We make fixture components for car-body welding lines and sell them through dealers, who stock spares and do simple repairs at the counter. They are asking for a pneumatic clamp cylinder, with a signal at each end of its stroke, to work the clamp lever of a welding fixture.

1. Volume: 4,000 a year, in one size: 63 mm bore, 50 mm stroke (+1.0/0).
2. Force: 1,560 N out and 1,400 N in at 0.5 MPa. Supply up to 1.0 MPa (3,120 N out); proof pressure 1.72 MPa.
3. Duty: moves 80 kg at up to 500 mm/s at 0.5 MPa. Speed is set separately each way. No hard blow at either end, even with no work in the clamp. No adjuster may come out under pressure.
4. Fixture side: a clevis with a 16.5 mm gap (+0.3/0) on a 12 mm pin, 35 mm off the rod's axis. It runs without greasing.
5. Lever side: 16 mm thick, end radius 15 mm, 12 mm pin, 97 mm ahead of the fixture pin along the rod when drawn in.
6. Room: 145 mm behind the fixture pin, 110 by 110 mm across, without hoses and cables.
7. Mass: 2.5 kg at most without cables.
8. Air: G1/4, with hoses from either of two sides.
9. Signals: 24 V DC, two-wire, 5 to 40 mA, M12 A-coded plug (pins 1 and 4), visible lamp, IP67, set by hand. No false signal from 10 kA, AC or DC, 100 mm away.
10. Weld spatter is constant.
11. Attachments: at the nose, a 30 mm spigot and four M6 holes on a 40 mm circle; near the lever, two M6 holes 17 mm apart for a striker.
12. Dealers change rod and piston seals with hand tools.
13. Works cost: US$120 at most.

We have machining, grinding, press and assembly shops, and regular suppliers of castings, forgings, extrusions, mouldings, sintered parts, heat treatment, plating and electronics.

The designer's answer:

**What the lever sends back**

1. *Thrust.* The bore gives π/4 × 63² = 3,117 mm², so 1,560 N at 0.5 MPa and 3,120 N at 1.0 MPa. With a 20 mm rod the return side has 2,803 mm², or 1,400 N. A load of 80 kg hanging straight on the pin is 785 N, 56% of the pull.

2. *Side load sizes the rod.* The cylinder hangs between two pins, so the force runs through both, while the rod lies 35 mm off the fixture pin.
   - Drawn in, the side force is 3,120 × 35/97 = 1,126 N; run out, 3,120 × 35/147 is about 740 N.
   - Run out, the fork pin is 133 mm ahead of the rod's guide: 740 × 133 = 98 N m, or 125 MPa in a 20 mm rod. A 16 mm rod would see 245 MPa. I take 20 mm in C45, chromed against spatter.
   - A 34 mm phosphor-bronze bush guides the rod, and an acetal wear ring sits at the rear of the piston. Run out, with the rod bearing on the bush's front edge, they carry about 2,300 N (3.4 MPa mean) and 1,550 N (5 MPa).

**A body in two pieces**

3. *Barrel and rear cover are one cup.* A tube between two covers on tie rods needs a second gasket, and its rods and nuts catch spatter. One aluminium 6061-T6 cup screws onto the rod cover with an M66 × 1.5 thread. Extruding it backward from a slug avoids boring it out of solid bar, which serves the cost aim. The wall is 4.5 mm, but 2.75 mm at the thread relief: 1.72 × 66.5/(2 × 2.75) = 21 MPa at proof pressure.

4. *The rod cover is a gravity die casting in A356-T6.* It joins ears, ports, valves and rod guide. Milled from billet, most of the metal around the ears becomes chips. A pressure die casting traps gas in such thick sections, just where ports are drilled, and can't readily take T6. The ears run back into the full diameter. At the floor of the clevis slot the lever is 19 mm: 3,120 × 19 = 59 N m, about 12 MPa.

5. *The covers are a marked pair.* A thread comes tight at any angle, yet front and rear ports must line up. The rear ports are therefore cut with both covers screwed tight.

**Stopping 80 kg at both ends**

6. *Air cushions.* The load brings ½ × 80 × 0.5² = 10 J. A rubber bumper with 2.5 mm of give must also absorb the thrust, about 14 J in all, and peaks near 11 kN. Instead, a 24 mm collar ahead of the piston and a 20 mm spigot behind it enter urethane lip seals for about the last 8.7 and 11 mm. In front, 10 J + 1,560 N × 8.7 mm = 23.6 J over 2,665 mm² gives a mean of 1.02 MPa, or 1.3 MPa with the load running downward. The trapped air leaves past a needle, the same piece at both ends, which saves a part number.

7. *Speed valves sit in the covers.* Flow controls in the hose fittings would stand further out into the spatter. Each valve lets supply air past a lip seal and exhaust only past a needle. A wire snap ring keeps every needle captive.

**Signals beside a welding gun**

8. *Shielded reeds and a strong magnet.* An electronic sensor that blanks out an alternating field is still open to DC welding. At 100 mm, 10 kA gives 20 mT; the reed closes at 4.5 to 5 mT. A soft-steel channel round it should let 15% through, about 3 mT. But 10 kA r.m.s. of AC peaks at 28 mT, which leaves 4.2 mT, too near to count on: the shield's share must be measured, and its steel thickened if the reed trips. A 61 × 36 × 5 mm neodymium ring on the piston supplies the working field.

9. *The switches ride on a rail held by spare ports.* Each cover has three linked G1/4 ports. Posts in the upper ones carry a 9 mm rail, so it needs no bosses or barrel bands of its own. The hoses use the far or the lower ports, and plugs close the others. Folded stainless covers shed the spatter.

**Fork and pins**

10. *The 20 mm rod itself enters the fork by 10 mm*, which keeps most of the bending off the M16 × 1.5 thread. A 3 mm spring pin locks it. The pins carry √(3,120² + 1,126²) = 3,320 N. In the ears that is 12 MPa on two oil-filled sintered bushes, meant to run without grease.

**Making, at 4,000 a year**

- Rod cover: cast with 1.5° of draft, T6, turned, milled, drilled, tapped, impregnated.
- Tube cover: extruded cup, aged, machined, honed, hard anodised.
- Rod: turned, milled, ground, chromed, polished.
- Piston, magnet holder (both 6061), rod bush, seal retainer, fork pin, valve bodies, needles: turned.
- Ear bushes: sintered; only the seat is ground, so the bore's pores stay open.
- Fork: ductile iron, sand cast, then machined.
- Rail posts: cold headed and thread rolled. Rail: sawn bright bar.
- Switch brackets: sawn from an aluminium extrusion. Covers and reed shields: progressive dies.
- Switch cases: moulded PBT-GF30. Boards: FR4.
- Bought: seals, O-rings, scraper, magnet, wear ring, balls, port plugs, snap rings, fasteners, reeds, light pipes, grommets, resin, and cables with M12 plugs.

**Assembly and service**

1. Press the bushes and ball into the rod cover; fit its seals, scraper and gasket.
2. Put the holder, O-ring and magnet on the rod, then screw on the piston with locking compound.
3. Press the ball and the cupped cushion seal into the tube cover.
4. Pass the rod through from inside and screw the pair together by the 69 mm flats.
5. Fit valves, needles, snap rings, plugs and posts. Test for leaks and cushioning.
6. Tighten the fork to 60 N m, drill fork and rod together, and fit the spring pin, fork pin, washers and split pins.
7. Solder and pot the switches. The 6 mm cable's jacket is bonded 8 mm into the resin. Screw each switch to its bracket, thread the brackets on the rail, screw it to the posts, set the switches and snap on the covers.

For new seals, the rail and the fork come off, the covers unscrew and the rod comes out rearward.

**Check against the brief**

| Need | Verdict |
|---|---|
| Stroke 50 +1.0/0 | Met at 50.3 mm between stops only if covers, holder and piston together stay within -0.3/+0.7 mm; their tolerances must be set |
| Force | Met by area, before seal friction; the buyer must say whether he means the force after it |
| Proof 1.72 MPa | To be tested; 21 MPa in the thinnest barrel wall |
| 80 kg, 500 mm/s, soft stops | To be tested at 0.5 MPa; missed at 1.0 MPa with the load running downward, as the front cushion then passes proof pressure |
| Captive adjusters | Met: snap rings stop each needle with 3 mm of thread engaged |
| Clevis, lever, attachments | Met: both slots cut to 16.6 mm; pins 97 mm apart along the rod, 35 mm across; spigot 30 mm; M6 holes on 40 mm and 17 mm apart |
| No greasing at the pivot | To be tested |
| Room | Met: 128 mm behind the pin, about 93 by 96 mm across |
| Mass | Met by estimate: about 2.1 kg |
| Hoses from two sides | Met for the connection; full speed from the lower ports to be tested, as 4 mm links feed the rear one |
| Signal wiring and lamp | To be tested: plug, cores and lamp window are laid out, but the board's parts only have their room |
| Switching at both ends, field immunity, IP67, spatter | To be tested |
| Seal change | To be tested: the scraper must be wound out first, and the fork's pin hole must line up again |
| US$120 | Not costed, so quotes are needed before release; the extruded cup, shared cushion needle and rail on spare ports serve it |

Weak spots:
- The front switch can slide no further than the rod cover, and even there closes about 7 mm before the end of the stroke. That reports the clamp shut too early: the cover's rim needs a flat, so that the case and its bracket can slide on.
- The rear switch, set 5.5 mm ahead of the magnet's middle and at a 9° lean, stands off the barrel and has little field to spare. Sliding it back over the magnet and leaning it onto the barrel restores the margin.
- The fork's holes have no bush. If they wear in the dry test, they must be bored for the ears' bushes.
- The rear cushion seal sits in a pressed cup, so changing it is a workshop job.
- The first castings must be sectioned.

Still open, and not yet in the model that follows:
- At 1.0 MPa, a full load running downward at 500 mm/s, whose weight adds 785 N × 8.7 mm = 7 J, needs a mean of (10 + 27 + 7) J / 23.2 cm³ = 1.9 MPa in the front cushion. That alone passes proof pressure, and the peak lies higher. The rear cushion's mean comes to 1.6 MPa, so its peak must be measured too. Speed must come down there. But anyone can raise the supply and leave the needles alone, so no release before that peak is measured with the 80 kg running downward, and every part that holds it is sized and proof-tested above it.

design.py (build123d, millimetres) builds the pieces and their assembly, and ends with product, the parts list, where each made piece names the folder of its shop programs. Its other words: bodies: what moves as one, the first standing still; joins: how the copies of a body hold; joints: a tree, each at 0 in the pose drawn; after: joints that move first; holds_by: the pair that keeps a setting, or hand, or load; stops: copies that meet at the end of a range; cables: drawn only; order: each copy with the way it comes from, and how far; show: about six seconds of the product at work; stands: false if it is held, hung or bolted down; mounted: what a wall, door or bench holds; part_of: the larger machine; in_place: wound, tied or threaded where it sits; yearly: how many are made in a year; spec: the ratings, loads, sizes and flows of such a product; drives: what moves each axis; tools: tool points with their payload. Part 1 of 2:

FILE: design.py
"""Pneumatic clamp cylinder, 63 bore x 50 stroke, with two weld-field-resistant reed switches on a rail."""
from functools import cache
from math import asin, atan2, cos, degrees, hypot, radians, sin, sqrt, tan

from build123d import *


# Cylinder. X runs from the nose to the rear, the ears point to -Y, the rail lies on +Z.
BORE, STROKE, ROD_D = 63, 50, 20
TRAVEL = STROKE + 0.3  # from stop to stop: the stroke is 50 +1.0/0
COVER_D, COVER_L, BARREL_D, BODY_L = 74, 49, 72, 155
EDGE = 0.5  # lead-in chamfer
LEAD_ANGLE = 30  # of the cone at the mouth of each small seal bore
DRAFT = 1.5  # of the rod cover's die
SLIP = 0.04  # play, on the diameter
BUSH_PRESS, BUSH_CLOSES, EAR_PRESS, EAR_CLOSES = 0.06, 0.045, 0.04, 0.035  # each bush's interference, and by how much its bore closes when pressed in
CHROME = 0.02  # on the rod
ANODISE = 0.03  # on the tube cover; half of it grows out of each wall

NOSE_D, NOSE_L = 30, 3
BLOCK_Z, BLOCK_Y, BLOCK_R = 21, 17.5, 24.5  # nose block: half height, far face, corners
LUG_Z, LUG_L = 5.5, 11.6
SHOULDER_X, BOSS_D, BOSS_TAPER = 29.5, 22, 3
MOUNT_CIRCLE, MOUNT_DEPTH = 40, 12  # four M6 holes for a limit switch base
PIVOT_X, PIVOT_Y, EAR_R = 27, -35, 15
EAR_HEEL = (46, -40)
CLEVIS_GAP, CLEVIS_W, PIN_D = 16.5, 40, 12  # clevis type A: 16.5 +0.3/0, holes 12 H8
SLOT_Y, SLOT_X, SLOT_R = -16, 46, 4
RELIEF_X = 40.5  # room for the pivot pin's washers
EAR_BUSH_D, EAR_BUSH_L = 15, 11.2
CAST_STOCK, CAST_FILLET, CAST_EDGE = 1, 1.5, 0.8
# The two covers are a marked pair: the rear ports are cut while they are screwed tight together, so that they line up with the front ones.
SPIGOT_END, COVER_THREAD, COVER_PITCH = 60, 66, 1.5
GASKET_ROOT, GASKET_BORE, GASKET_W = 63.4, 66.5, 3  # for an O-ring 63 x 2
RECESS_D, RECESS_DEPTH = 51, 1  # lets air under the piston at both stops
MOUTH_D = 22.5
LAND_D = 20.6
SCRAPER_X, SCRAPER_D, SCRAPER_W = 1.5, 25, 2.5
ROD_SEAL_X, ROD_SEAL_D, ROD_SEAL_W = 6, 26, 5
BUSH_X, BUSH_D, BUSH_L = 13, 23, 34
GALLERY_X, GALLERY_D, GALLERY_W = 26, 26, 15  # joins the three front ports round the bush

# Ports: G1/4 (ISO 228, with the sealing face of ISO 1179-1)
PORT_D, PORT_PITCH, PORT_DRILL = 13.157, 1.337, 11.8
FRONT_PORT_X, REAR_PORT_X, PORT_ANGLES = 30, 145, (0, 90, 180)
PORT_SEAT, POST_SPOT = 34.5, 17  # the rail's post fills the upper front port
PORT_SPOT, PORT_THREAD, PORT_DEPTH = 20, 12.5, 14.6
FRONT_FEED_D, LINK_D, LINK_X = 7, 4, 148.7
PLUG_L, PLUG_KEY = 8.9, 6

# Tube cover
FLOOR_X = 131
HONED_D = BORE + 0.03 + ANODISE  # 63 H9 once it is anodised
REAR_EDGE = 1
REAR_FLAT_L = 22  # a flat, 20.6 wide, under each rear port
THREAD_END, THREAD_RELIEF_W = 60.5, 3
CUSHION_D, CUSHION_SEAL_D, CUSHION_SEAL_W = 20, 26, 4  # it seals on the spigot for the last 11 mm
RETAINER_D, RETAINER_PRESS, RETAINER_T, RETAINER_X = 28, 0.06, 1, FLOOR_X + 0.3
POCKET_D, POCKET_END = 22, 145.5

# A wire snap ring (DIN 7993 B) in a groove above each needle's thread stops it when it is wide open.
STOP_WIRE, STOP_GROOVE_W, STOP_GAP, STOP_ENTRY = 0.8, 0.9, 3, 0.1  # the mouth is STOP_ENTRY wider than the thread

# Speed valves. Z is the valve's axis, 0 at its seat. Wide open, each passes 8 mm2, which gives 500 mm/s.
VALVE_SEAT, VALVE_FLAT_W = 35, 20
FRONT_VALVE = (37, 45)  # x, angle
REAR_VALVE = (141, 121)
VALVE_HEX, VALVE_TOP, VALVE_COLLAR_D, VALVE_COLLAR_H, VALVE_SPOT = 12, 5, 14, 2, 16
VALVE_RING_BORE, VALVE_RING_ROOT, RING_GROOVE_W, RING_LEAD = 10.3, 8.7, 1.5, 0.25  # for an O-ring 8.5 x 1 under the collar
VALVE_THREAD, VALVE_PITCH, VALVE_THREAD_L, VALVE_TAPPED, VALVE_DRILLED = 10, 0.75, 8.5, 9.7, 14.9
VALVE_BORE, VALVE_MOUTH, VALVE_DEPTH, VALVE_L = 8.5, 9.1, 19.6, 18.7  # the one-way seal's lip clears the thread and the mouth
WAIST_Z, WAIST_D, WAIST_END, CROSS_HOLE_D = -12.5, 7, -15, 3  # four holes
CHECK_Z, CHECK_ROOT, CHECK_W, CHECK_LAND = -15.6, 5.5, 2.6, 7.3
NEEDLE_BORE, NEEDLE_MOUTH, NEEDLE_SEAT_Z, ORIFICE_D, NEEDLE_TAPPED_Z, NEEDLE_DRILLED_Z = 5.5, 6.3, -14.3, 4, -4.4, -5.2
PASSAGE_D, SIDE_WAY_D, CROSS_SKEW, CROSS_END = 5, 4.5, 13, 11  # the ways under the valve and into its waist
BALL_D, BALL_PRESS, BALL_SPOT, BALL_MOUTH, BALL_DEPTH = 5, 0.03, 6, 23, 4.1  # the ball is pressed down onto a step
STEM_D, STEM_PITCH, NEEDLE_TOP, NEEDLE_KEY = 5, 0.5, 12, 2.5
NEEDLE_D, NEEDLE_PITCH, NEEDLE_THREAD_Z, STEM_RELIEF = 7, 0.5, (2.6, -0.8), 1.3
NEEDLE_EDGE, NEEDLE_STOP_Z = 0.4, 4.2  # the thread's chamfer, and the top of the snap ring's groove
NEEDLE_RING_Z, NEEDLE_RING_ROOT, NEEDLE_LAND_END = -6.9, 4, -8.9
NEEDLE_CONE = ((4.4, -11), (3.2, -13.4))  # diameter and z of its two ends
NEEDLE_SHUT, NUT_OFF = 2.5, 7.5  # the needle's travel onto its seat, and the nut's until it comes off
SOCKET_DEPTH = 2.5

# Cushion valve, sunk in the tube cover
CUSHION_VALVE = (141, 55)
CUSHION_THREAD, CUSHION_PITCH, CUSHION_SPOT, CUSHION_KEY = 8, 0.75, 10, 3
CUSHION_TAPPED, CUSHION_DRILLED, CUSHION_BORE, CUSHION_MOUTH, CUSHION_DEPTH = 9.3, 10.5, 6, 6.8, 19.5
CUSHION_TOP, CUSHION_THREAD_L, CUSHION_RING_Z, CUSHION_RING_ROOT, CUSHION_LAND_END = -2.8, 3.9, -13, 4.4, -15.3
CUSHION_CONE = ((2.6, -17.3), (1, -20.5))
BLEED_D, BLEED_Z, BLEED_ORIFICE = 2.5, -17.6, 2
CUSHION_SHUT, CUSHION_EDGE, CUSHION_STOP_Z = 1, 0.7, -1

# Front cushion. A collar on the magnet holder enters a lip seal in the rod cover; the trapped air leaves past a second cushion needle.
COLLAR_D, COLLAR_BORE, COLLAR_L, COLLAR_LEAD = 24, 20.2, 11.5, 1.5
FRONT_POCKET_D, FRONT_SEAL_D, FRONT_SEAL_LAND = 26, 30, 1.5
FRONT_LINK_X, FRONT_LINK_LEAN = 44.3, 30  # a slanted way from the pocket into the speed valve's side way, whose mouth a ball closes
FRONT_CUSHION, FRONT_CUSHION_SEAT, FRONT_CUSHION_LEAN = (40, 135), 34.5, 25  # the needle is sunk between the far and the lower port, and points at the pocket
FRONT_ORIFICE, FRONT_CUSHION_SHUT, FRONT_CUSHION_SET = 2.3, 1.6, 0.7  # set for the rated load, the needle stands FRONT_CUSHION_SET further out than the rear one
FRONT_BLEED_D, FRONT_BLEED_R, FRONT_BLEED_END = 3, 19.5, 49
START_SLOT_W, START_SLOT_DEPTH = 6, 0.6  # across the stop face: lets air under the piston when it starts back

# Rod and piston, drawn in
ROD_TIP, ROD_THREAD, ROD_PITCH, ROD_THREAD_L, ROD_SHOULDER = -52, 16, 1.5, 14, -35  # in the fork
ROD_RELIEF_R, PISTON_RELIEF_R = 1, 0.5  # at the roots of the two thread reliefs
ROD_FLATS, ROD_FLAT_X, ROD_FLAT_L, ROD_FLAT_TURN = 17, -21, 11.5, 36
FRONT_FLOOR = SPIGOT_END - RECESS_DEPTH
PISTON_X = FRONT_FLOOR + TRAVEL
PISTON_D, SEAT_D, SEAT_END, ROD_END = 62.5, 14, 124.5, 142.5
PISTON_THREAD, PISTON_PITCH = 12, 1.25
PISTON_RING_X, PISTON_RING_ROOT, PISTON_RING_W = 119.5, 11.6, 2  # for an O-ring 11.5 x 1.5
HOLDER_NOSE, HOLDER_T, HOLDER_D = 1.5, 1.2, 62  # its solid hub is the front stop; the flange stays 0.5 clear of the cover
MAGNET_T, MAGNET_D, MAGNET_BORE, MAGNET_PLAY = 5, 61, 36, 0.2  # room for the magnet's tolerance of 0.1 and its glue
MAGNET_Z = HOLDER_NOSE + HOLDER_T
HOLDER_L = MAGNET_Z + MAGNET_T + MAGNET_PLAY
PISTON_SEAL_Z, PISTON_SEAL_ROOT, PISTON_SEAL_W = 1.5, 55, 4
WEAR_Z, WEAR_ROOT, WEAR_W = 7.3, 60, 5
PISTON_FRONT = PISTON_X + HOLDER_L
PISTON_L, CUSHION_L = FLOOR_X - PISTON_FRONT, 14.2
SPANNER_CIRCLE, SPANNER_D, SPANNER_DEPTH = 40, 5, 5  # holes for a pin spanner

# Fork. Its origin is on the pin, X points to the rod, the tapped pad to +Y.
FORK_X, FORK_L, FORK_R, FORK_TURN = PIVOT_X - 97, 45, 15, 78
ARM_Y, ARM_OUT, ARM_IN, CROTCH_X, CROTCH_R, BLOCK_END = 14, 19.5, 10.5, 20, 3, 40
PAD_X, PAD_Y, PAD_W, PAD_L, PAD_HOLES, PAD_DEPTH = 30, 20, 13, 29.5, 17, 11  # two M6 holes for a striker
HUB_D, HUB_EDGE, EYE_ROUND = 28.5, 1, 4
FORK_STOCK, FORK_EDGE, FORK_DRAFT, PAD_BLEND = 1.5, 1, 1.2, 2
SPRING_PIN_X, SPRING_PIN_D, SPRING_PIN_L = 26, 3, 38  # its hole is drilled through fork and rod at once, after they are screwed tight
PIN_L, PIN_PLAY, PIN_HOLE_D, PIN_HOLE_Z, PIN_TURN = 57, 0.07, 3, 24.5, 12  # pin 12 d9
WASHER_D, WASHER_BORE, WASHER_T = 24, 13, 2.5

# Switch rail
RAIL_D, RAIL_Z, RAIL_END, RAIL_T, RAIL_FLAT_L, RAIL_HOLE = 9, 43.5, 6, 4, 14, 4.5  # each flat reaches past the corners of its post
POST_COLLAR_D, POST_COLLAR_H, POST_HEX = 16, 2.5, 13
POST_THREAD_L, POST_TAPPED, POST_GASKET_T = 9.4, 9, 0.5
POST_H = RAIL_Z - RAIL_T / 2 - PORT_SEAT - POST_GASKET_T
POST_SHANK = 12.3  # rolled to G1/4
SPRING_WASHER_T = 0.9

# Switch bracket and cover. The origin is on the rail, Y points to the switch, Z away from the barrel.
SWITCH_X, SWITCH_LEAN = (70, 109), (17, 9)  # set by hand along and about the rail
SWITCH_L, SWITCH_W, SWITCH_H, SWITCH_Y = 31, 13.5, 20, 12.5
SWITCH_BASE = BARREL_D / 2 - RAIL_Z * cos(radians(SWITCH_LEAN[0]))  # leant right over, the sensing face lies on the barrel
SWITCH_TOP = SWITCH_BASE + SWITCH_H
BRACKET_L, RAIL_PLAY = 30, 0.2
CLAMP_ANGLE, CLAMP_FACE = 33, 10
SET_SCREW_X, SET_SCREW_ANGLE = 5.5, 23  # two M4 set screws press the rail into the jaw
LEG_ANGLE, LEG_FACE, LEG_KNEE, LEG_FOOT = 12, 8, 7.3, 8.6
JAW = ((0.8, -6.6), (4.5, -5.9), (SWITCH_Y, -5))  # underside of the jaw that hooks under the rail
# Two M3 screws hold a switch: the middle one and the one away from its cable. The bracket has three holes, so that it serves either side of the rail.
SCREW_X, SCREW_Z, SCREW_SEAT, SCREW_SINK = 11, 10, 5.5, 5.8
SHEET_T, SHEET_R, SHEET_GAP, COVER_R, SWITCH_COVER_L = 0.6, 0.6, 0.03, 8, 32.6
KINK, KINK_L, FLARE_L = 30, 0.7, 1.8
HOOK, HOOK_L = 42, 1.2  # a ramp of 30 degrees to the way the cover is pulled off
COVER_FREE = 1  # degrees by which the leg is bent further than it sits
LIP_Y, LIP_H, NOTCH_W = (7.5, 23.5), 3.6, 1
WINDOW_L, WINDOW_W, WINDOW_Y = 16.5, 7, 18.5

# Reed switch. The origin is the middle of its sensing face.
CASE_WALL, CASE_STEP, CASE_STEP_Z, CASE_DRAFT = 1.5, 0.6, 8.5, 0.5
CASE_BOSS, BOARD_Z, BOARD_T, BOARD_L, BOARD_W = 5.5, 5.5, 1, 27.2, 8.8
POUR_R = 2.2  # a notch in each end of the board: the resin runs in at one and the air leaves by the other
LAMP_X, LAMP_L, LAMP_W, CABLE_D, CABLE_Z = -5.2, 3.6, 5, 6, 13.5
LAMP_STEM, LED_H, GROMMET_D, GROMMET_LIP = 3, 1.1, 7.5, 1  # the light pipe reaches down to the lamp
JACKET_END = 5  # 8 mm of the cable's jacket is bonded in the resin
CORE_D, CORE_Y, CORE_BEND = 1.2, 1.4, 5.3  # each core turns down to its pad in a quarter circle
# The reed closes at 4.5 to 5 mT. The piston's magnet gives it 13 mT, and closes it within 7 mm of its middle.
# The shield lets 15% of an outside field through: it takes 30 mT to trip it, and 10 kA gives 20 mT at 100 mm.
REED_D, REED_L, REED_Z, REED_SPAN, REED_WIRE = 1.8, 10, 1.5, 14, 0.5
SHIELD_W, SHIELD_T, SHIELD_R, SHIELD_L, SHIELD_Z, SHIELD_HOLE = 8.6, 1, 0.5, 24, 0.5, 2.6
# The board's parts: x, y, and the room that each takes along X, along Y and upward
BOARD_PARTS = {"choke": (7.6, 2.5, 3.2, 1.6, 1.4), "suppressor": (3.4, 0, 2.2, 4.6, 2.6), "lamp": (LAMP_X, 0, 1.6, 3, LED_H),
               "resistor": (-7.4, 2.7, 2.6, 1.2, 0.8), "zener": (-7.4, -2.7, 3, 1.6, 2.6)}

PLUG_BODY_L, PLUG_NUT_L, PLUG_NUT_D, PLUG_CAP_L, PLUG_CAP_D, PLUG_CAP_R = 22, 7, 14.6, 14, 14, 4
PLUGS = ((198.5, 25, -95), (178.5, -24.5, -81))

EAR_TIP = (EAR_R - PIVOT_Y - CAST_EDGE, BLOCK_Z - (EAR_R - PIVOT_Y) * tan(radians(DRAFT)) - CAST_EDGE)
ROLL = degrees(asin((COVER_D / 2 - CAST_EDGE) / hypot(*EAR_TIP)) - atan2(EAR_TIP[1], EAR_TIP[0]))
BODY = Location((0, 0, COVER_D / 2), (ROLL, 0, 0))

UP = (Align.CENTER, Align.CENTER, Align.MIN)
DOWN = (Align.CENTER, Align.CENTER, Align.MAX)
SLOPE = tan(radians(DRAFT))


def polygon(points, plane=Plane.XY):
    """A flat face through these corners."""
    return plane * Face(Wire.make_polygon([(a, b, 0) for a, b in points]))


def about_z(profile):
    """The half section of a round piece along Z, from (diameter, z) corners."""
    return polygon([(d / 2, z) for d, z in profile], Plane.XZ)


def about_x(profile):
    """The same along X."""
    return polygon([(x, d / 2) for d, x in profile])


def groove(d, root, start, end):
    return [(d, start), (root, start), (root, end), (d, end)]


def sleeve(outer, bore, length, edge):
    """A ring's half section with all four edges broken."""
    return [(bore + 2 * edge, 0), (outer - 2 * edge, 0), (outer, edge), (outer, length - edge),
            (outer - 2 * edge, length), (bore + 2 * edge, length), (bore, length - edge), (bore, edge)]


def radial(x, angle, radius):
    """A place on the cylinder whose Z points outward."""
    return Location((x, 0, 0), (-angle, 0, 0)) * Location((0, 0, radius))


def stepped_hole(*steps, point=True):
    """A hole down from z = 0, in steps of (diameter, depth); the last ends in a 118 degree point."""
    profile, depth = [(0, 5)], -5
    for d, to in steps:
        profile += [(d, -depth), (d, -to)]
        depth = to
    profile.append((0, -depth - point * steps[-1][0] / 2 / tan(radians(59))))
    return Solid.revolve(about_z(profile), 360, Axis.Z)


def mouth(d, edge=EDGE):
    """The chamfer of a hole that runs down from z = 0."""
    return Solid.revolve(about_z([(0, 0), (d + 2 * edge, 0), (0, -d / 2 - edge)]), 360, Axis.Z)


def lead_in(d, bore, z):
    """The cone from d down to a seal's bore, which begins at z."""
    return Solid.revolve(about_z([(0, z), (d, z), (bore, z - (d - bore) / 2 / tan(radians(LEAD_ANGLE))), (0, z - (d - bore) / 2 / tan(radians(LEAD_ANGLE)))]), 360, Axis.Z)


def stop_groove(d, z, top):
    """The mouth above a needle's thread d, from top, and the snap ring's groove from z down."""
    low = z - STOP_GROOVE_W
    return Solid.revolve(about_z([(0, top), (d + STOP_ENTRY, top), (d + STOP_ENTRY, z), (d + STOP_WIRE, z), (d + STOP_WIRE, low), (0, low)]), 360, Axis.Z)


def opening(stop_z, shoulder, edge):
    """How far a needle rises until the chamfer of its thread meets the snap ring, and wedges it into the groove."""
    return stop_z - STOP_WIRE / 2 * (1 + sqrt(2)) + edge - shoulder


def tapped_hole(d, pitch, depth):
    """A blind thread with a chamfer, drilled 1.5 pitches deeper."""
    return stepped_hole((d, depth), (round(d - pitch, 2), depth + 1.5 * pitch + 0.2)) + mouth(d)


def wedge(x, way, size=130):
    """All that lies beyond a face across X which is drafted both ways from y = 0; way: 1 behind it, -1 ahead."""
    lean = x - way * SLOPE * size / 2
    return Solid.extrude(polygon([(x, 0), (lean, size / 2), (x + way * size, size / 2), (x + way * size, -size / 2), (lean, -size / 2)],
                                 Plane.XY.offset(-size / 2)), (0, 0, size))


def corners(part, inside):
    """The inside or the outside corners of a solid."""
    faces, found = [(face, face.edges()) for face in part.faces()], []
    for edge in part.edges():
        at = edge.position_at(0.5)
        normals = [face.normal_at(at) for face, edges in faces if edge in edges]
        if len(normals) == 2 and normals[0].dot(normals[1]) < 0.95 and part.is_inside(at + (normals[0] - normals[1]) * 0.05) == inside:
            found.append(edge)
    return ShapeList(found)


def flanks(reach=60):
    """Half height BLOCK_Z at the parting, drafted both ways; a face across X."""
    low = BLOCK_Z - reach * SLOPE
    return [(0, BLOCK_Z), (-reach, low), (-reach, -low), (0, -BLOCK_Z), (reach, -low), (reach, low)]


def port():
    """A G1/4 port, from its seat."""
    return stepped_hole((PORT_D, PORT_THREAD), (PORT_DRILL, PORT_DEPTH), point=False)


def valve_pocket():
    """The bore of a speed valve, from its seat."""
    bore = stepped_hole((VALVE_RING_BORE, RING_GROOVE_W), (VALVE_THREAD, VALVE_TAPPED), (VALVE_THREAD - VALVE_PITCH, VALVE_DRILLED),
                        (VALVE_BORE, VALVE_DEPTH - 0.5), (VALVE_BORE - 0.15, VALVE_DEPTH), point=False)
    return bore + mouth(VALVE_RING_BORE, RING_LEAD) + lead_in(VALVE_MOUTH, VALVE_BORE, -VALVE_DRILLED)


def cushion_pocket(orifice, depth):
    """The bore of a cushion needle, from its seat; its orifice runs on to depth."""
    bore = stepped_hole((CUSHION_SPOT, 0), (CUSHION_THREAD, CUSHION_TAPPED), (CUSHION_THREAD - CUSHION_PITCH, CUSHION_DRILLED),
                        (CUSHION_BORE, CUSHION_DEPTH - 0.5), (CUSHION_BORE - 0.15, CUSHION_DEPTH), point=False)
    return [bore, stop_groove(CUSHION_THREAD, CUSHION_STOP_Z, 0), lead_in(CUSHION_MOUTH, CUSHION_BORE, -CUSHION_DRILLED), stepped_hole((orifice, depth))]


def ball_seat():
    """The steps of a hole that a ball closes."""
    return (BALL_D - BALL_PRESS, BALL_DEPTH - 0.5), (BALL_D - 0.15, BALL_DEPTH)


def along_x(x, angle, radius, way):
    """A place on a face across X whose Z points along X (way 1) or against it."""
    return radial(x, angle, radius) * Location((0, 0, 0), (0, 90 * way, 0))


# ---------------------------------------------------------------- covers

def ear_outline():
    """Round about the pivot, with a heel that runs back to the rim."""
    pivot, heel, root = Vector(PIVOT_X, PIVOT_Y), Vector(*EAR_HEEL), SLOT_Y / 2
    back = degrees(atan2(heel.Y - PIVOT_Y, heel.X - PIVOT_X) + asin(EAR_R / (heel - pivot).length)) - 90
    front, tip, leave = (pivot + Vector(EAR_R, 0).rotate(Axis.Z, angle) for angle in (180 + DRAFT, -90, back))
    with BuildSketch() as ear:
        with BuildLine():
            ThreePointArc(front, tip, leave)
            Polyline(leave, heel, (heel.X + (root - heel.Y) * SLOPE, root), (front.X - (root - front.Y) * SLOPE, root), front)
        make_face()
    return ear.sketch


@cache
def rod_cover_casting():
    """The rod cover as it leaves the die, which parts at y = 0."""
    r, taper = COVER_D / 2, tan(radians(BOSS_TAPER))
    with BuildPart() as ears:
        extrude(ear_outline(), amount=BLOCK_Z + 1, both=True)
        extrude(polygon(flanks(), Plane.YZ), amount=BODY_L, mode=Mode.INTERSECT)
        fillet(corners(ears.part, False).filter_by(lambda e: e.center().Y < SLOT_Y), CAST_EDGE)
    with BuildPart() as relief:  # room for the pivot pin's washers
        with BuildSketch() as plan:
            Polygon((PIVOT_X - 4, SLOT_Y), (PIVOT_X - 4, -r - 1), (RELIEF_X + 1.2, -r - 1), (RELIEF_X, SLOT_Y), align=None)
            fillet(plan.vertices().group_by(Axis.Y)[-1].sort_by(Axis.X)[-1], 3)
        extrude(amount=r + 1)
        extrude(polygon(flanks(), Plane.YZ), amount=BODY_L, mode=Mode.SUBTRACT)
        fillet(relief.faces().sort_by(Axis.Z)[0].edges().filter_by(lambda e: e.center().X > PIVOT_X and e.center().Y > -r), CAST_FILLET)
    with BuildPart() as cast:
        # full diameter, with three port bosses on its shoulder
        with Locations(along_x(SHOULDER_X - 2, 0, 0, 1)):
            Cylinder(r + 4, COVER_L, align=UP)
        add(wedge(SHOULDER_X, -1), mode=Mode.SUBTRACT)
        with Locations(*[radial(FRONT_PORT_X, angle, r - 25) for angle in PORT_ANGLES]):
            Cone(BOSS_D / 2 + 25 * taper, BOSS_D / 2 - 8 * taper, 33, align=UP)
        with Locations(along_x(0, 0, 0, 1)):
            Cylinder(r, SPIGOT_END, align=UP, mode=Mode.INTERSECT)
        # nose block, with stock on the two corners beside the ears
        with BuildSketch(Plane.YZ) as block:
            with Locations((-0.6, 0)):
                Circle(BLOCK_R + 0.2)
            add(polygon(flanks()), mode=Mode.INTERSECT)
            notch = r - BLOCK_Y + LUG_Z
            Polygon((BLOCK_Y, -LUG_Z), (r, -notch), (r, notch), (BLOCK_Y, LUG_Z), align=None, mode=Mode.SUBTRACT)
            fillet(block.vertices().filter_by(lambda v: v.X > 1), 2)
        extrude(amount=SHOULDER_X + 4)
        fillet(corners(cast.part, True), CAST_FILLET)
        add([relief.part, relief.part.mirror(Plane.XY)], mode=Mode.SUBTRACT)
        fillet(corners(cast.part, False).filter_by(lambda e: hypot((e @ 0.5).Y, (e @ 0.5).Z) > r - 0.1 and (e @ 0.5).X < RELIEF_X + 2), CAST_EDGE)
        add(ears.part)
        # stock for the nose and the spigot
        add(wedge(NOSE_L - CAST_STOCK - 0.7, -1), mode=Mode.SUBTRACT)
        add(wedge(COVER_L + 2 * CAST_STOCK, 1), mode=Mode.SUBTRACT)
        with BuildPart() as stock:
            nose, spigot = NOSE_D + 2 * CAST_STOCK + 0.4, COVER_THREAD + 2 * CAST_STOCK + 0.4
            revolve(about_x([(0, -3), (nose, -3), (nose, COVER_L), (COVER_D - 1, COVER_L), (COVER_D - 1, COVER_L + 1.7), (spigot, COVER_L + 4.2),
                             (spigot, SPIGOT_END + 3), (0, SPIGOT_END + 3)]), Axis.X)
            add(wedge(-CAST_STOCK - 0.5, -1), mode=Mode.SUBTRACT)
            add(wedge(SPIGOT_END + 2 * CAST_STOCK, 1), mode=Mode.SUBTRACT)
    return cast.part


ROD_COVER_FRONT = [(MOUTH_D + 2 * EDGE, 0), (NOSE_D - 2 * EDGE, 0), (NOSE_D, EDGE), (NOSE_D, NOSE_L), (2 * BLOCK_R, NOSE_L), (2 * BLOCK_R, LUG_L)]
ROD_COVER_REAR = [(COVER_D + 2, COVER_L), (GASKET_ROOT, COVER_L), (GASKET_ROOT, COVER_L + GASKET_W), (COVER_THREAD, COVER_L + GASKET_W),
                  (COVER_THREAD, SPIGOT_END - 1), (COVER_THREAD - 2, SPIGOT_END)]
FRONT_SEAL_X = FRONT_FLOOR - FRONT_SEAL_LAND - CUSHION_SEAL_W
FRONT_POCKET_MOUTH = [(RECESS_D, SPIGOT_END), (RECESS_D, FRONT_FLOOR), (FRONT_POCKET_D + 2 * EDGE, FRONT_FLOOR), (FRONT_POCKET_D, FRONT_FLOOR - EDGE)]
BUSH_ENTRY = [(FRONT_POCKET_D, BUSH_X + BUSH_L + (FRONT_POCKET_D - BUSH_D) / 2 / tan(radians(LEAD_ANGLE))), (BUSH_D, BUSH_X + BUSH_L)]
ROD_COVER_BORE = [*FRONT_POCKET_MOUTH, *groove(FRONT_POCKET_D, FRONT_SEAL_D, FRONT_SEAL_X + CUSHION_SEAL_W, FRONT_SEAL_X), *BUSH_ENTRY,
                  *groove(BUSH_D, GALLERY_D, GALLERY_X + GALLERY_W, GALLERY_X), (BUSH_D, BUSH_X), (LAND_D, BUSH_X),
                  *groove(LAND_D, ROD_SEAL_D, ROD_SEAL_X + ROD_SEAL_W, ROD_SEAL_X),
                  (LAND_D, SCRAPER_X + SCRAPER_W), (SCRAPER_D, SCRAPER_X + SCRAPER_W), (SCRAPER_D, SCRAPER_X), (MOUTH_D, SCRAPER_X), (MOUTH_D, EDGE)]
MOUNT_ANGLES = (45, 135, 225, 315)
WAIST_R = VALVE_SEAT + WAIST_Z
SLOT_STEP = -36  # from here out the slot runs right through
FRONT_SPOTS = dict(zip(PORT_ANGLES, (POST_SPOT, PORT_SPOT, PORT_SPOT)))
# The ways of the front cushion. Each Z points out of the mouth that the hole is drilled from.
SIDE_WAY = along_x(FRONT_FLOOR, FRONT_VALVE[1], WAIST_R, 1)
FRONT_LINK = radial(FRONT_LINK_X, FRONT_VALVE[1], WAIST_R) * Location((0, 0, 0), (0, 180 - FRONT_LINK_LEAN, 0))  # 0 at its end, in the side way
FRONT_LINK_L = (WAIST_R - BUSH_D / 2) / cos(radians(FRONT_LINK_LEAN)) + PASSAGE_D / 2
FRONT_NEEDLE = radial(*FRONT_CUSHION, FRONT_CUSHION_SEAT) * Location((0, 0, 0), (0, -FRONT_CUSHION_LEAN, 0))
FRONT_ORIFICE_END = (FRONT_CUSHION_SEAT - BUSH_D / 2) / cos(radians(FRONT_CUSHION_LEAN))
FRONT_BLEED = along_x(FRONT_FLOOR, FRONT_CUSHION[1], FRONT_BLEED_R, 1)


def make_rod_cover():
    with BuildPart() as cover:
        add(rod_cover_casting())
        # turned: nose, spigot and bore
        outside = 2 * (EAR_R - PIVOT_Y + 10)
        revolve(about_x([*ROD_COVER_FRONT, (outside, LUG_L), (outside, COVER_L), *ROD_COVER_REAR[1:], *ROD_COVER_BORE]), Axis.X, mode=Mode.INTERSECT)
        # clevis
        with BuildSketch(Plane.XZ.offset(-SLOT_Y)):
            RectangleRounded(2 * SLOT_X, CLEVIS_GAP + 0.1, SLOT_R)
        extrude(amount=-PIVOT_Y + EAR_R, mode=Mode.SUBTRACT)
        with Locations((0, SLOT_STEP, 0)):
            Box(2 * SPIGOT_END, 2 * EAR_R, CLEVIS_GAP + 0.1, align=(Align.CENTER, Align.MAX, Align.CENTER), mode=Mode.SUBTRACT)
        with Locations((PIVOT_X, PIVOT_Y)):
            Cylinder(EAR_BUSH_D / 2, 2 * CLEVIS_W, mode=Mode.SUBTRACT)
            with Locations(Location((0, 0, CLEVIS_W / 2 + EDGE)), Location((0, 0, -CLEVIS_W / 2 - EDGE), (180, 0, 0))):
                add(mouth(EAR_BUSH_D, 2 * EDGE), mode=Mode.SUBTRACT)
        # ports and their feeds into the gallery
        for angle, spot in FRONT_SPOTS.items():
            with Locations(radial(FRONT_PORT_X, angle, PORT_SEAT)):
                Cylinder(spot / 2, 5, align=UP, mode=Mode.SUBTRACT)
                add(port() + stepped_hole((FRONT_FEED_D, PORT_SEAT - BUSH_D / 2)), mode=Mode.SUBTRACT)
        # speed valve: flat, pocket, way to the gallery and way to the cushion pocket
        with BuildSketch(Plane(radial(*FRONT_VALVE, VALVE_SEAT))):
            with Locations((-VALVE_FLAT_W / 2, 0)):
                SlotCenterToCenter(VALVE_FLAT_W, VALVE_FLAT_W)
        extrude(amount=5, mode=Mode.SUBTRACT)
        with Locations(radial(*FRONT_VALVE, VALVE_SEAT)):
            add(valve_pocket(), mode=Mode.SUBTRACT)
            add(stepped_hole((PASSAGE_D, VALVE_SEAT - BUSH_D / 2)), mode=Mode.SUBTRACT)
        with Locations(SIDE_WAY):
            add(stepped_hole(*ball_seat(), (SIDE_WAY_D, FRONT_FLOOR - FRONT_VALVE[0])), mode=Mode.SUBTRACT)
        with Locations(FRONT_LINK):
            Cylinder(PASSAGE_D / 2, FRONT_LINK_L, align=UP, mode=Mode.SUBTRACT)
        # cushion valve, between the floor and the cushion pocket
        with Locations(FRONT_NEEDLE):
            Cylinder(CUSHION_SPOT / 2, CUSHION_SPOT, align=UP, mode=Mode.SUBTRACT)
            add(cushion_pocket(FRONT_ORIFICE, FRONT_ORIFICE_END), mode=Mode.SUBTRACT)
        with Locations(FRONT_BLEED):
            add(stepped_hole((FRONT_BLEED_D, FRONT_FLOOR - FRONT_BLEED_END)), mode=Mode.SUBTRACT)
        with BuildSketch(Plane(FRONT_BLEED)):
            with Locations((FRONT_BLEED_R / 2, 0)):
                SlotCenterToCenter(FRONT_BLEED_R, START_SLOT_W)
        extrude(amount=-START_SLOT_DEPTH, mode=Mode.SUBTRACT)
        with Locations(*[along_x(NOSE_L, angle, MOUNT_CIRCLE / 2, -1) for angle in MOUNT_ANGLES]):
            add(tapped_hole(6, 1, MOUNT_DEPTH), mode=Mode.SUBTRACT)
    return cover.part


TUBE_OUTSIDE = [(BARREL_D - 0.6, COVER_L), (BARREL_D, COVER_L + 0.3), (BARREL_D, BODY_L - REAR_EDGE), (BARREL_D - 2 * REAR_EDGE, BODY_L)]
RETAINER_L = RETAINER_T + CUSHION_SEAL_W
SEAL_FLOOR = RETAINER_X + RETAINER_L
TUBE_BORE = [(GASKET_BORE + 0.8, COVER_L), (GASKET_BORE, COVER_L + 0.7), (GASKET_BORE, COVER_L + GASKET_W + 0.3), (COVER_THREAD, COVER_L + GASKET_W + 0.6),
             (COVER_THREAD, THREAD_END), (GASKET_BORE, THREAD_END), (GASKET_BORE, THREAD_END + THREAD_RELIEF_W),
             (BORE + 1.4, THREAD_END + THREAD_RELIEF_W), (HONED_D, THREAD_END + THREAD_RELIEF_W + 2), (HONED_D, FLOOR_X),
             (RECESS_D, FLOOR_X), (RECESS_D, FLOOR_X + RECESS_DEPTH), (RETAINER_D + 0.6, FLOOR_X + RECESS_DEPTH),
             (RETAINER_D, FLOOR_X + RECESS_DEPTH + 0.3), (RETAINER_D, SEAL_FLOOR), (POCKET_D, SEAL_FLOOR), (POCKET_D, POCKET_END)]
# The cross drilling from the rear valve's waist to the far port, skewed so that its mouth clears the lower port.
# Its Z points out of the mouth, 0 at the valve's axis.
CROSS_WAY = radial(*REAR_VALVE, WAIST_R) * Location((0, 0, 0), (-90, -CROSS_SKEW, 0))
BALL_Z = sqrt(BALL_D ** 2 - SIDE_WAY_D ** 2) / 2 - BALL_DEPTH  # from the mouth of its seat


def make_tube_cover():
    """Built in the cylinder's own frame, like the rod cover."""
    with BuildPart() as tube:
        revolve(about_x([*TUBE_OUTSIDE, (0, BODY_L), (0, POCKET_END), *TUBE_BORE[::-1]]), Axis.X)
        # the ports' sealing faces; two of them are the spanner flats, 69 across
        with Locations(*[radial(BODY_L, angle, PORT_SEAT) for angle in PORT_ANGLES]):
            Box(2 * REAR_FLAT_L, BARREL_D, 5, align=UP, mode=Mode.SUBTRACT)
        # ports, linked behind the cushion pocket
        for angle in PORT_ANGLES:
            with Locations(radial(REAR_PORT_X, angle, PORT_SEAT)):
                add(port(), mode=Mode.SUBTRACT)
            with Locations(radial(LINK_X, angle, PORT_SEAT - PORT_DEPTH)):
                add(stepped_hole((LINK_D, PORT_SEAT - PORT_DEPTH)), mode=Mode.SUBTRACT)
        # speed valve, between the far port and the cushion pocket
        with Locations(radial(*REAR_VALVE, VALVE_SEAT)):
            Cylinder(VALVE_SPOT / 2, 5, align=UP, mode=Mode.SUBTRACT)
            add(valve_pocket(), mode=Mode.SUBTRACT)
            add(stepped_hole((PASSAGE_D, VALVE_SEAT - POCKET_D / 2 + 1)), mode=Mode.SUBTRACT)
        with Locations(CROSS_WAY * Location((0, 0, BALL_MOUTH))):
            Cylinder(BALL_SPOT / 2, EAR_R, align=UP, mode=Mode.SUBTRACT)
            add(stepped_hole(*ball_seat(), (SIDE_WAY_D, BALL_MOUTH + CROSS_END)), mode=Mode.SUBTRACT)
        # cushion valve, between the floor and the cushion pocket
        with Locations(radial(*CUSHION_VALVE, VALVE_SEAT)):
            add(cushion_pocket(BLEED_ORIFICE, VALVE_SEAT - POCKET_D / 2 + 1), mode=Mode.SUBTRACT)
        with Locations(along_x(FLOOR_X, CUSHION_VALVE[1], VALVE_SEAT + BLEED_Z, -1)):
            add(stepped_hole((BLEED_D, CUSHION_VALVE[0] - FLOOR_X)), mode=Mode.SUBTRACT)
    return tube.part


def turned(profile):
    with BuildPart() as piece:
        revolve(about_z(profile), Axis.Z)
    return piece.part


ROD_BUSH = sleeve(BUSH_D + BUSH_PRESS, ROD_D + 0.015 + BUSH_CLOSES, BUSH_L, 0.4)
EAR_BUSH_FITS = (EAR_BUSH_D + EAR_PRESS, PIN_D + 0.015 + EAR_CLOSES)
RETAINER_OUTSIDE = [(RETAINER_D + RETAINER_PRESS, 0), (RETAINER_D + RETAINER_PRESS, RETAINER_L - EDGE), (RETAINER_D - EDGE, RETAINER_L)]
RETAINER_BORE = [(CUSHION_SEAL_D + EDGE, RETAINER_L), (CUSHION_SEAL_D, RETAINER_L - EDGE), (CUSHION_SEAL_D, RETAINER_T), (POCKET_D, RETAINER_T), (POCKET_D, 0)]


def sintered_sleeve(outer, bore, length, edge=0.25, land=0.15):
    """Each chamfer ends in a flat, so that the punches have no feather edge."""
    step = 2 * (edge + land)
    end = [(bore, edge), (bore + 2 * land, edge), (bore + step, 0), (outer - step, 0), (outer - 2 * land, edge), (outer, edge)]
    return [*end, *[(d, length - z) for d, z in end[::-1]]]


def make_rod_bush():
    return turned(ROD_BUSH)


def make_ear_bush():
    return turned(sintered_sleeve(*EAR_BUSH_FITS, EAR_BUSH_L))


def make_seal_retainer():
    """A cup round the cushion seal. It is pressed in until its rim meets the floor of its bore."""
    return turned([*RETAINER_OUTSIDE, *RETAINER_BORE])


# ---------------------------------------------------------------- rod and piston

ROD_RUN = ROD_D - 0.03 - 2 * CHROME  # 20 f7 once it is chromed
ROD = [(ROD_THREAD - 2.4, ROD_TIP), (ROD_THREAD, ROD_TIP + 1.2), (ROD_THREAD, ROD_TIP + ROD_THREAD_L), (ROD_THREAD - 2.2, ROD_TIP + ROD_THREAD_L),
       (ROD_THREAD - 2.2, ROD_SHOULDER), (ROD_RUN - 1, ROD_SHOULDER), (ROD_RUN, ROD_SHOULDER + 1.5), (ROD_RUN, PISTON_X - 0.3), (ROD_RUN - 0.6, PISTON_X),
       (SEAT_D - SLIP, PISTON_X), *groove(SEAT_D - SLIP, PISTON_RING_ROOT, PISTON_RING_X, PISTON_RING_X + PISTON_RING_W),
       (SEAT_D - SLIP, SEAT_END - EDGE), (SEAT_D - SLIP - 2 * EDGE, SEAT_END), *groove(PISTON_THREAD, PISTON_THREAD - 2, SEAT_END, SEAT_END + 2.5)[1:],
       (PISTON_THREAD, ROD_END - 1), (PISTON_THREAD - 2, ROD_END)]


def make_piston_rod():
    """Its flats face Z."""
    with BuildPart() as rod:
        with BuildSketch() as half:
            add(about_x([(0, ROD_TIP), *ROD, (0, ROD_END)]))
            for (root, _), radius in ((ROD[3], ROD_RELIEF_R), (ROD[-3], PISTON_RELIEF_R)):
                fillet(half.vertices().filter_by(lambda v: abs(2 * v.Y - root) < 0.01 and v.X < ROD_END - 1), radius)
        revolve(axis=Axis.X)
        for side in (1, -1):
            flat = [(ROD_FLAT_X + way * (ROD_FLAT_L / 2 + rise), side * (ROD_FLATS / 2 + rise)) for way, rise in ((-1, 2), (-1, 0), (1, 0), (1, 2))]
            extrude(polygon(flat, Plane.XZ), amount=ROD_D, both=True, mode=Mode.SUBTRACT)
        with Locations(radial(FORK_X + SPRING_PIN_X, -ROD_FLAT_TURN, 0)):
            Cylinder(SPRING_PIN_D / 2, ROD_D, mode=Mode.SUBTRACT)
    return rod.part


SEAT_DEPTH = SEAT_END - PISTON_FRONT + EDGE
PISTON_OUTSIDE = [(PISTON_D - 0.6, 0), (PISTON_D, 0.3), *groove(PISTON_D, PISTON_SEAL_ROOT, PISTON_SEAL_Z, PISTON_SEAL_Z + PISTON_SEAL_W),
                  *groove(PISTON_D, WEAR_ROOT, WEAR_Z, WEAR_Z + WEAR_W), (PISTON_D, PISTON_L - EDGE), (PISTON_D - 2 * EDGE, PISTON_L),
                  (CUSHION_D, PISTON_L), (CUSHION_D, PISTON_L + CUSHION_L - 2), (CUSHION_D - 2, PISTON_L + CUSHION_L)]

PISTON_BORE = [(SEAT_D + 1, 0), (SEAT_D, 1), (SEAT_D, SEAT_DEPTH), (PISTON_THREAD, SEAT_DEPTH), (PISTON_THREAD, PISTON_L + CUSHION_L)]
HOLDER_HUB = MAGNET_BORE - MAGNET_PLAY
HOLDER_OUTSIDE = [(COLLAR_D - COLLAR_LEAD, -COLLAR_L), (COLLAR_D, COLLAR_LEAD - COLLAR_L), (COLLAR_D, 0),
                  (HOLDER_HUB - 0.6, 0), (HOLDER_HUB, 0.3), (HOLDER_HUB, HOLDER_NOSE), (HOLDER_D - 0.6, HOLDER_NOSE), (HOLDER_D, HOLDER_NOSE + 0.3),
                  (HOLDER_D, MAGNET_Z), (HOLDER_HUB, MAGNET_Z), (HOLDER_HUB, HOLDER_L - EDGE), (HOLDER_HUB - 2 * EDGE, HOLDER_L)]
HOLDER_BORE = [(COLLAR_BORE + 0.6, -COLLAR_L), (COLLAR_BORE, 0.3 - COLLAR_L), (COLLAR_BORE, 0), (SEAT_D + 2 * EDGE, 0), (SEAT_D, EDGE), (SEAT_D, HOLDER_L)]


def make_piston():
    """With the cushion spigot on its rear."""
    with BuildPart() as piston:
        revolve(about_z([*PISTON_OUTSIDE, *PISTON_BORE[::-1]]), Axis.Z)
        with Locations((0, 0, PISTON_L)), PolarLocations(SPANNER_CIRCLE / 2, 2):
            add(stepped_hole((SPANNER_D, SPANNER_DEPTH)), mode=Mode.SUBTRACT)
    return piston.part


def make_magnet_holder():
    """With the cushion collar on its front, round the rod."""
    return turned([*HOLDER_OUTSIDE, *HOLDER_BORE[::-1]])


# ---------------------------------------------------------------- fork

def drafted(x, low, high, reach=PAD_Y + 5):
    """A slab between the two ends x, from z = low to high, that thins away from y = 0."""
    fall = reach * tan(radians(FORK_DRAFT))
    corners_yz = [(0, low), (reach, low + fall), (reach, high - fall), (0, high), (-reach, high - fall), (-reach, low + fall)]
    return Solid.extrude(polygon(corners_yz, Plane.YZ.offset(x[0])), (x[1] - x[0], 0, 0))


@cache
def fork_casting():
    """The fork with stock on the faces that are machined; its mould parts at y = 0."""
    out, inner, fall = CLEVIS_W / 2 + FORK_STOCK, CLEVIS_GAP / 2 - FORK_STOCK, tan(radians(FORK_DRAFT)) * PAD_L / 2
    with BuildPart() as eyes:
        Cylinder(FORK_R, 2 * out)
        fillet(eyes.edges().filter_by(GeomType.CIRCLE), EYE_ROUND)
        with BuildSketch() as side_pad:
            with Locations((PAD_X, 0)):
                Polygon(*[(way * (PAD_W / 2 - fall * abs(k)), way * k * PAD_L / 2) for way in (1, -1) for k in (-1, 0, 1)], align=None)
            fillet(side_pad.vertices().filter_by(lambda v: abs(v.Y) > 1), PAD_W / 2 - 0.5)
        extrude(amount=out, both=True)
        add(drafted((-FORK_L, FORK_L), -out, out), mode=Mode.INTERSECT)
        with BuildSketch(Plane.YZ):
            Polygon(*[(way * k * PAD_Y, way * (inner + fall * abs(k) * 1.4)) for way in (1, -1) for k in (1, 0, -1)], align=None)
        extrude(amount=FORK_R + 1, both=True, mode=Mode.SUBTRACT)
    with BuildPart() as fork:
        # the two arms and the block between them
        with BuildSketch(Plane.XZ) as plan:
            Polygon((0, ARM_IN), (CROTCH_X, ARM_IN), (CROTCH_X, -ARM_IN), (0, -ARM_IN), (0, -ARM_OUT), (BLOCK_END, -ARM_OUT),
                    (BLOCK_END, ARM_OUT), (0, ARM_OUT), align=None)
            fillet(plan.vertices().filter_by(lambda v: 1 < v.X < PAD_X), CROTCH_R)
            fillet(plan.vertices().filter_by(lambda v: v.X > PAD_X), BLOCK_END - PAD_X)
        extrude(amount=ARM_Y, both=True, taper=FORK_DRAFT)
        rim = fork.edges().filter_by(lambda e: abs(abs(e.center().Y) - ARM_Y) < 0.01 and e.center().X > 1)
        fillet(rim, FORK_EDGE)
        # tapped pad, with a blend at its foot
        with BuildSketch(Plane.XZ.offset(-ARM_Y)):
            with Locations((PAD_X, 0)):
                SlotOverall(PAD_L, PAD_W, rotation=90)
        extrude(amount=ARM_Y - PAD_Y - FORK_STOCK, taper=FORK_DRAFT)
        fillet(corners(fork.part, True), PAD_BLEND)
        # hub
        end = FORK_L + 2 * FORK_STOCK
        revolve(about_x([(0, PAD_X), (HUB_D, PAD_X), (HUB_D, FORK_L - HUB_EDGE), (HUB_D - 2 * (end - FORK_L + HUB_EDGE), end), (0, end)]), Axis.X)
        add(wedge(FORK_L + FORK_STOCK, 1), mode=Mode.SUBTRACT)
        add(eyes.part)
    return fork.part


FORK_SOCKET = FORK_X + FORK_L - ROD_SHOULDER  # 20 H8: the rod's full diameter fits in it, and takes the bending off the thread


def make_fork():
    with BuildPart() as fork:
        add(fork_casting())
        with Locations((FORK_L, PAD_Y, 0)):
            Box(3 * FORK_L, 3 * PAD_Y, CLEVIS_W, align=(Align.MAX, Align.MAX, Align.CENTER), mode=Mode.INTERSECT)
        Box(2 * FORK_R + 2, 3 * FORK_R, CLEVIS_GAP + 0.1, mode=Mode.SUBTRACT)
        Cylinder(PIN_D / 2, PIN_L, mode=Mode.SUBTRACT)
        with Locations(Location((0, 0, CLEVIS_W / 2)), Location((0, 0, -CLEVIS_W / 2), (180, 0, 0))):
            add(mouth(PIN_D), mode=Mode.SUBTRACT)
        with Locations(along_x(FORK_L, 0, 0, 1)):
            add(stepped_hole((ROD_D, FORK_SOCKET - 0.5), (ROD_D - 0.25, FORK_SOCKET), (ROD_THREAD, FORK_L - CROTCH_X + 3), point=False), mode=Mode.SUBTRACT)
            add(mouth(ROD_D), mode=Mode.SUBTRACT)
        with Locations((SPRING_PIN_X, 0)):
            Cylinder(SPRING_PIN_D / 2, PIN_L, mode=Mode.SUBTRACT)
        with Locations(*[Location((PAD_X, PAD_Y, z), (-90, 0, 0)) for z in (PAD_HOLES / 2, -PAD_HOLES / 2)]):
            add(tapped_hole(6, 1, PAD_DEPTH), mode=Mode.SUBTRACT)
    return fork.part


FORK_PIN = [(PIN_D - PIN_PLAY - 2 * EDGE, -PIN_L / 2), (PIN_D - PIN_PLAY, EDGE - PIN_L / 2),
            (PIN_D - PIN_PLAY, PIN_L / 2 - EDGE), (PIN_D - PIN_PLAY - 2 * EDGE, PIN_L / 2)]


def make_fork_pin():
    with BuildPart() as pin:
        revolve(about_z([(0, -PIN_L / 2), *FORK_PIN, (0, PIN_L / 2)]), Axis.Z)
        with Locations((0, 0, PIN_HOLE_Z), (0, 0, -PIN_HOLE_Z)):
            Cylinder(PIN_HOLE_D / 2, 2 * PIN_D, rotation=(90, 0, 0), mode=Mode.SUBTRACT)
    return pin.part


# ---------------------------------------------------------------- valves

VALVE_SHANK = [(VALVE_RING_ROOT, 0), (VALVE_RING_ROOT, -RING_GROOVE_W), (VALVE_THREAD, -RING_GROOVE_W), (VALVE_THREAD, 0.5 - VALVE_THREAD_L),
               (VALVE_THREAD - 1, -VALVE_THREAD_L), (WAIST_D, -VALVE_THREAD_L), (WAIST_D, WAIST_END), (CHECK_LAND, WAIST_END),
               *groove(CHECK_LAND, CHECK_ROOT, CHECK_Z, CHECK_Z - CHECK_W), (CHECK_LAND, 0.3 - VALVE_L), (CHECK_LAND - 0.6, -VALVE_L)]
VALVE_CROWN = [(VALVE_HEX - 0.4, VALVE_TOP), (VALVE_COLLAR_D, VALVE_TOP - 0.7)]


def make_valve_body():
    with BuildPart() as valve:
        revolve(about_z([(0, VALVE_TOP), *VALVE_CROWN, (VALVE_COLLAR_D, 0), *VALVE_SHANK, (0, -VALVE_L)]), Axis.Z)
        with BuildSketch(Plane.XY.offset(VALVE_COLLAR_H)):
            Circle(VALVE_COLLAR_D)
            RegularPolygon(VALVE_HEX / 2, 6, major_radius=False, mode=Mode.SUBTRACT)
        extrude(amount=VALVE_TOP, mode=Mode.SUBTRACT)
        with Locations((0, 0, VALVE_TOP)):
            add(stepped_hole((NEEDLE_D, VALVE_TOP - NEEDLE_TAPPED_Z), (NEEDLE_D - NEEDLE_PITCH, VALVE_TOP - NEEDLE_DRILLED_Z),
                             (NEEDLE_BORE, VALVE_TOP - NEEDLE_SEAT_Z), (ORIFICE_D, VALVE_TOP + VALVE_L + 1), point=False), mode=Mode.SUBTRACT)
        add([stop_groove(NEEDLE_D, NEEDLE_STOP_Z, VALVE_TOP), lead_in(NEEDLE_MOUTH, NEEDLE_BORE, NEEDLE_DRILLED_Z)], mode=Mode.SUBTRACT)
        with Locations(Location((0, 0, WAIST_Z), (90, 0, 0)), Location((0, 0, WAIST_Z), (0, 90, 0))):
            Cylinder(CROSS_HOLE_D / 2, VALVE_HEX, mode=Mode.SUBTRACT)
    return valve.part


NEEDLE_LAND = NEEDLE_BORE - 0.1
NEEDLE_STEM = [(STEM_D - 0.7, NEEDLE_TOP), (STEM_D, NEEDLE_TOP - 0.35), *groove(STEM_D, STEM_D - 0.7, NEEDLE_THREAD_Z[0] + STEM_RELIEF, NEEDLE_THREAD_Z[0])[:3]]
NEEDLE_BODY = [(NEEDLE_D - 2 * NEEDLE_EDGE, NEEDLE_THREAD_Z[0]), (NEEDLE_D, NEEDLE_THREAD_Z[0] - NEEDLE_EDGE), (NEEDLE_D, NEEDLE_THREAD_Z[1]),
               (NEEDLE_LAND, NEEDLE_THREAD_Z[1] - 0.8), *groove(NEEDLE_LAND, NEEDLE_RING_ROOT, NEEDLE_RING_Z, NEEDLE_RING_Z - RING_GROOVE_W),
               (NEEDLE_LAND, NEEDLE_LAND_END), (NEEDLE_CONE[0][0], NEEDLE_LAND_END - 0.5), *NEEDLE_CONE]
CUSHION_LAND = CUSHION_BORE - 0.1
CUSHION_NEEDLE = [(CUSHION_THREAD - 2 * CUSHION_EDGE, CUSHION_TOP), (CUSHION_THREAD, CUSHION_TOP - CUSHION_EDGE), (CUSHION_THREAD, CUSHION_TOP - CUSHION_THREAD_L),
                  (CUSHION_LAND, CUSHION_TOP - CUSHION_THREAD_L - 1), *groove(CUSHION_LAND, CUSHION_RING_ROOT, CUSHION_RING_Z, CUSHION_RING_Z - RING_GROOVE_W),
                  (CUSHION_LAND, CUSHION_LAND_END + 0.4), (CUSHION_LAND - 0.8, CUSHION_LAND_END), (CUSHION_CONE[0][0], CUSHION_LAND_END), *CUSHION_CONE]
NEEDLE_OPEN, CUSHION_OPEN = opening(NEEDLE_STOP_Z, NEEDLE_THREAD_Z[0], NEEDLE_EDGE), opening(CUSHION_STOP_Z, CUSHION_TOP, CUSHION_EDGE)


def needle(profile, key):
    """A turned needle with a hexagon socket in its top."""
    top = profile[0][1]
    with BuildPart() as piece:
        revolve(about_z([(0, top), *profile, (0, profile[-1][1])]), Axis.Z)
        with Locations((0, 0, top)):
            add(stepped_hole((key, SOCKET_DEPTH + 1)), mode=Mode.SUBTRACT)
        with BuildSketch(Plane.XY.offset(top)):
            RegularPolygon((key + 0.05) / 2, 6, major_radius=False)
        extrude(amount=-SOCKET_DEPTH, mode=Mode.SUBTRACT)
    return piece.part


def make_speed_needle():
    return needle([*NEEDLE_STEM, *NEEDLE_BODY], NEEDLE_KEY)


def make_cushion_needle():
    return needle(CUSHION_NEEDLE, CUSHION_KEY)


# ---------------------------------------------------------------- rail

def make_rail_post():
    with BuildPart() as post:
        revolve(about_z([(0, POST_COLLAR_H), (POST_COLLAR_D - 0.8, POST_COLLAR_H), (POST_COLLAR_D, POST_COLLAR_H - 0.4), (POST_COLLAR_D, 0), (POST_SHANK, 0),
                         (POST_SHANK, -1.5), (PORT_D, -1.5), (PORT_D, -POST_THREAD_L), (0, -POST_THREAD_L)]), Axis.Z)
        with BuildSketch(Plane.XY.offset(POST_COLLAR_H)):
            RegularPolygon(POST_HEX / 2, 6, major_radius=False)
        extrude(amount=POST_H - POST_COLLAR_H)
        with Locations((0, 0, POST_H)):
            add(tapped_hole(4, 0.7, POST_TAPPED), mode=Mode.SUBTRACT)
    return post.part


RAIL_SPAN = REAR_PORT_X - FRONT_PORT_X


def make_rail():
    """Its origin is the middle; a flat on both sides of each end."""
    half, r = RAIL_SPAN / 2 + RAIL_END, RAIL_D / 2
    with BuildPart() as rail:
        Cylinder(r, 2 * half, rotation=(0, 90, 0))
        for end in (1, -1):
            for side in (1, -1):
                flat = [(half + 1, RAIL_T / 2), (half - RAIL_FLAT_L, RAIL_T / 2), (half - RAIL_FLAT_L - r, RAIL_T / 2 + r), (half + 1, RAIL_T / 2 + r)]
                extrude(polygon([(end * x, side * z) for x, z in flat], Plane.XZ), amount=RAIL_D, both=True, mode=Mode.SUBTRACT)
        with GridLocations(RAIL_SPAN, 1, 2, 1):
            Cylinder(RAIL_HOLE / 2, RAIL_D, mode=Mode.SUBTRACT)
    return rail.part


# ---------------------------------------------------------------- switches

def meet(a, b):
    """Where two lines cross, each given by its normal's angle and its distance from the origin."""
    (p, m), (q, n) = (radians(a[0]), a[1]), (radians(b[0]), b[1])
    return (m * sin(q) - n * sin(p)) / sin(q - p), (n * cos(p) - m * cos(q)) / sin(q - p)


CASE_FALL = tan(radians(CASE_DRAFT))
STEP_Z = SWITCH_BASE + CASE_STEP_Z
CLAMP = Location((0, 0, 0), (SET_SCREW_ANGLE, 0, 0))  # Z runs along the set screws
BRACKET_SCREWS, CASE_SCREWS = (-SCREW_X, 0, SCREW_X), (-SCREW_X, 0)


def bracket_section():
    """A hook round the rail, open toward the barrel."""
    r, tip = (RAIL_D + RAIL_PLAY) / 2, JAW[0][0]
    ramp = (180 - LEG_ANGLE + HOOK, LEG_FACE * cos(radians(HOOK)) + LEG_KNEE * sin(radians(HOOK)))  # for the cover's hook
    faces = [(-CASE_DRAFT, SWITCH_Y - STEP_Z * CASE_FALL), (90, SWITCH_TOP), (90 + CLAMP_ANGLE, CLAMP_FACE), (180 - LEG_ANGLE, LEG_FACE), ramp,
             (270 - LEG_ANGLE, LEG_FOOT), (180, r)]
    start = (tip, -sqrt(r ** 2 - tip ** 2))
    with BuildSketch() as section:
        with BuildLine():
            Polyline(start, *JAW[:2], meet(faces[0], (90, JAW[2][1])), *[meet(a, b) for a, b in zip(faces, faces[1:])], (-r, 0))
            ThreePointArc((-r, 0), (0, r), start)
        make_face()
        fillet(section.vertices().filter_by(lambda v: hypot(v.X, v.Y) > r + 0.1), 0.7)
    return section.sketch


def make_switch_bracket():
    with BuildPart() as bracket:
        extrude(Plane.YZ * bracket_section(), amount=BRACKET_L / 2, both=True)
        with Locations(*[CLAMP * Location((x, 0, 0)) for x in (SET_SCREW_X, -SET_SCREW_X)]):
            Cylinder(2, SWITCH_H, align=UP, mode=Mode.SUBTRACT)
        with Locations(*[Location((x, SCREW_SEAT, SCREW_Z), (90, 0, 0)) for x in BRACKET_SCREWS]):
            Cylinder(SCREW_SINK / 2, SWITCH_H, align=UP, mode=Mode.SUBTRACT)
            Cylinder(1.7, SWITCH_H, align=DOWN, mode=Mode.SUBTRACT)
    return bracket.part


# The cover's folds, from its roof down each side: the flat before the bend, the angle (+ is inward) and the inside radius.
ROOF_Z = SWITCH_TOP + SHEET_GAP
ROOF_Y = (meet((90, ROOF_Z - COVER_R), (180 - LEG_ANGLE, LEG_FACE + SHEET_GAP - COVER_R))[0], SWITCH_Y + SWITCH_W + SHEET_GAP - SHEET_R)
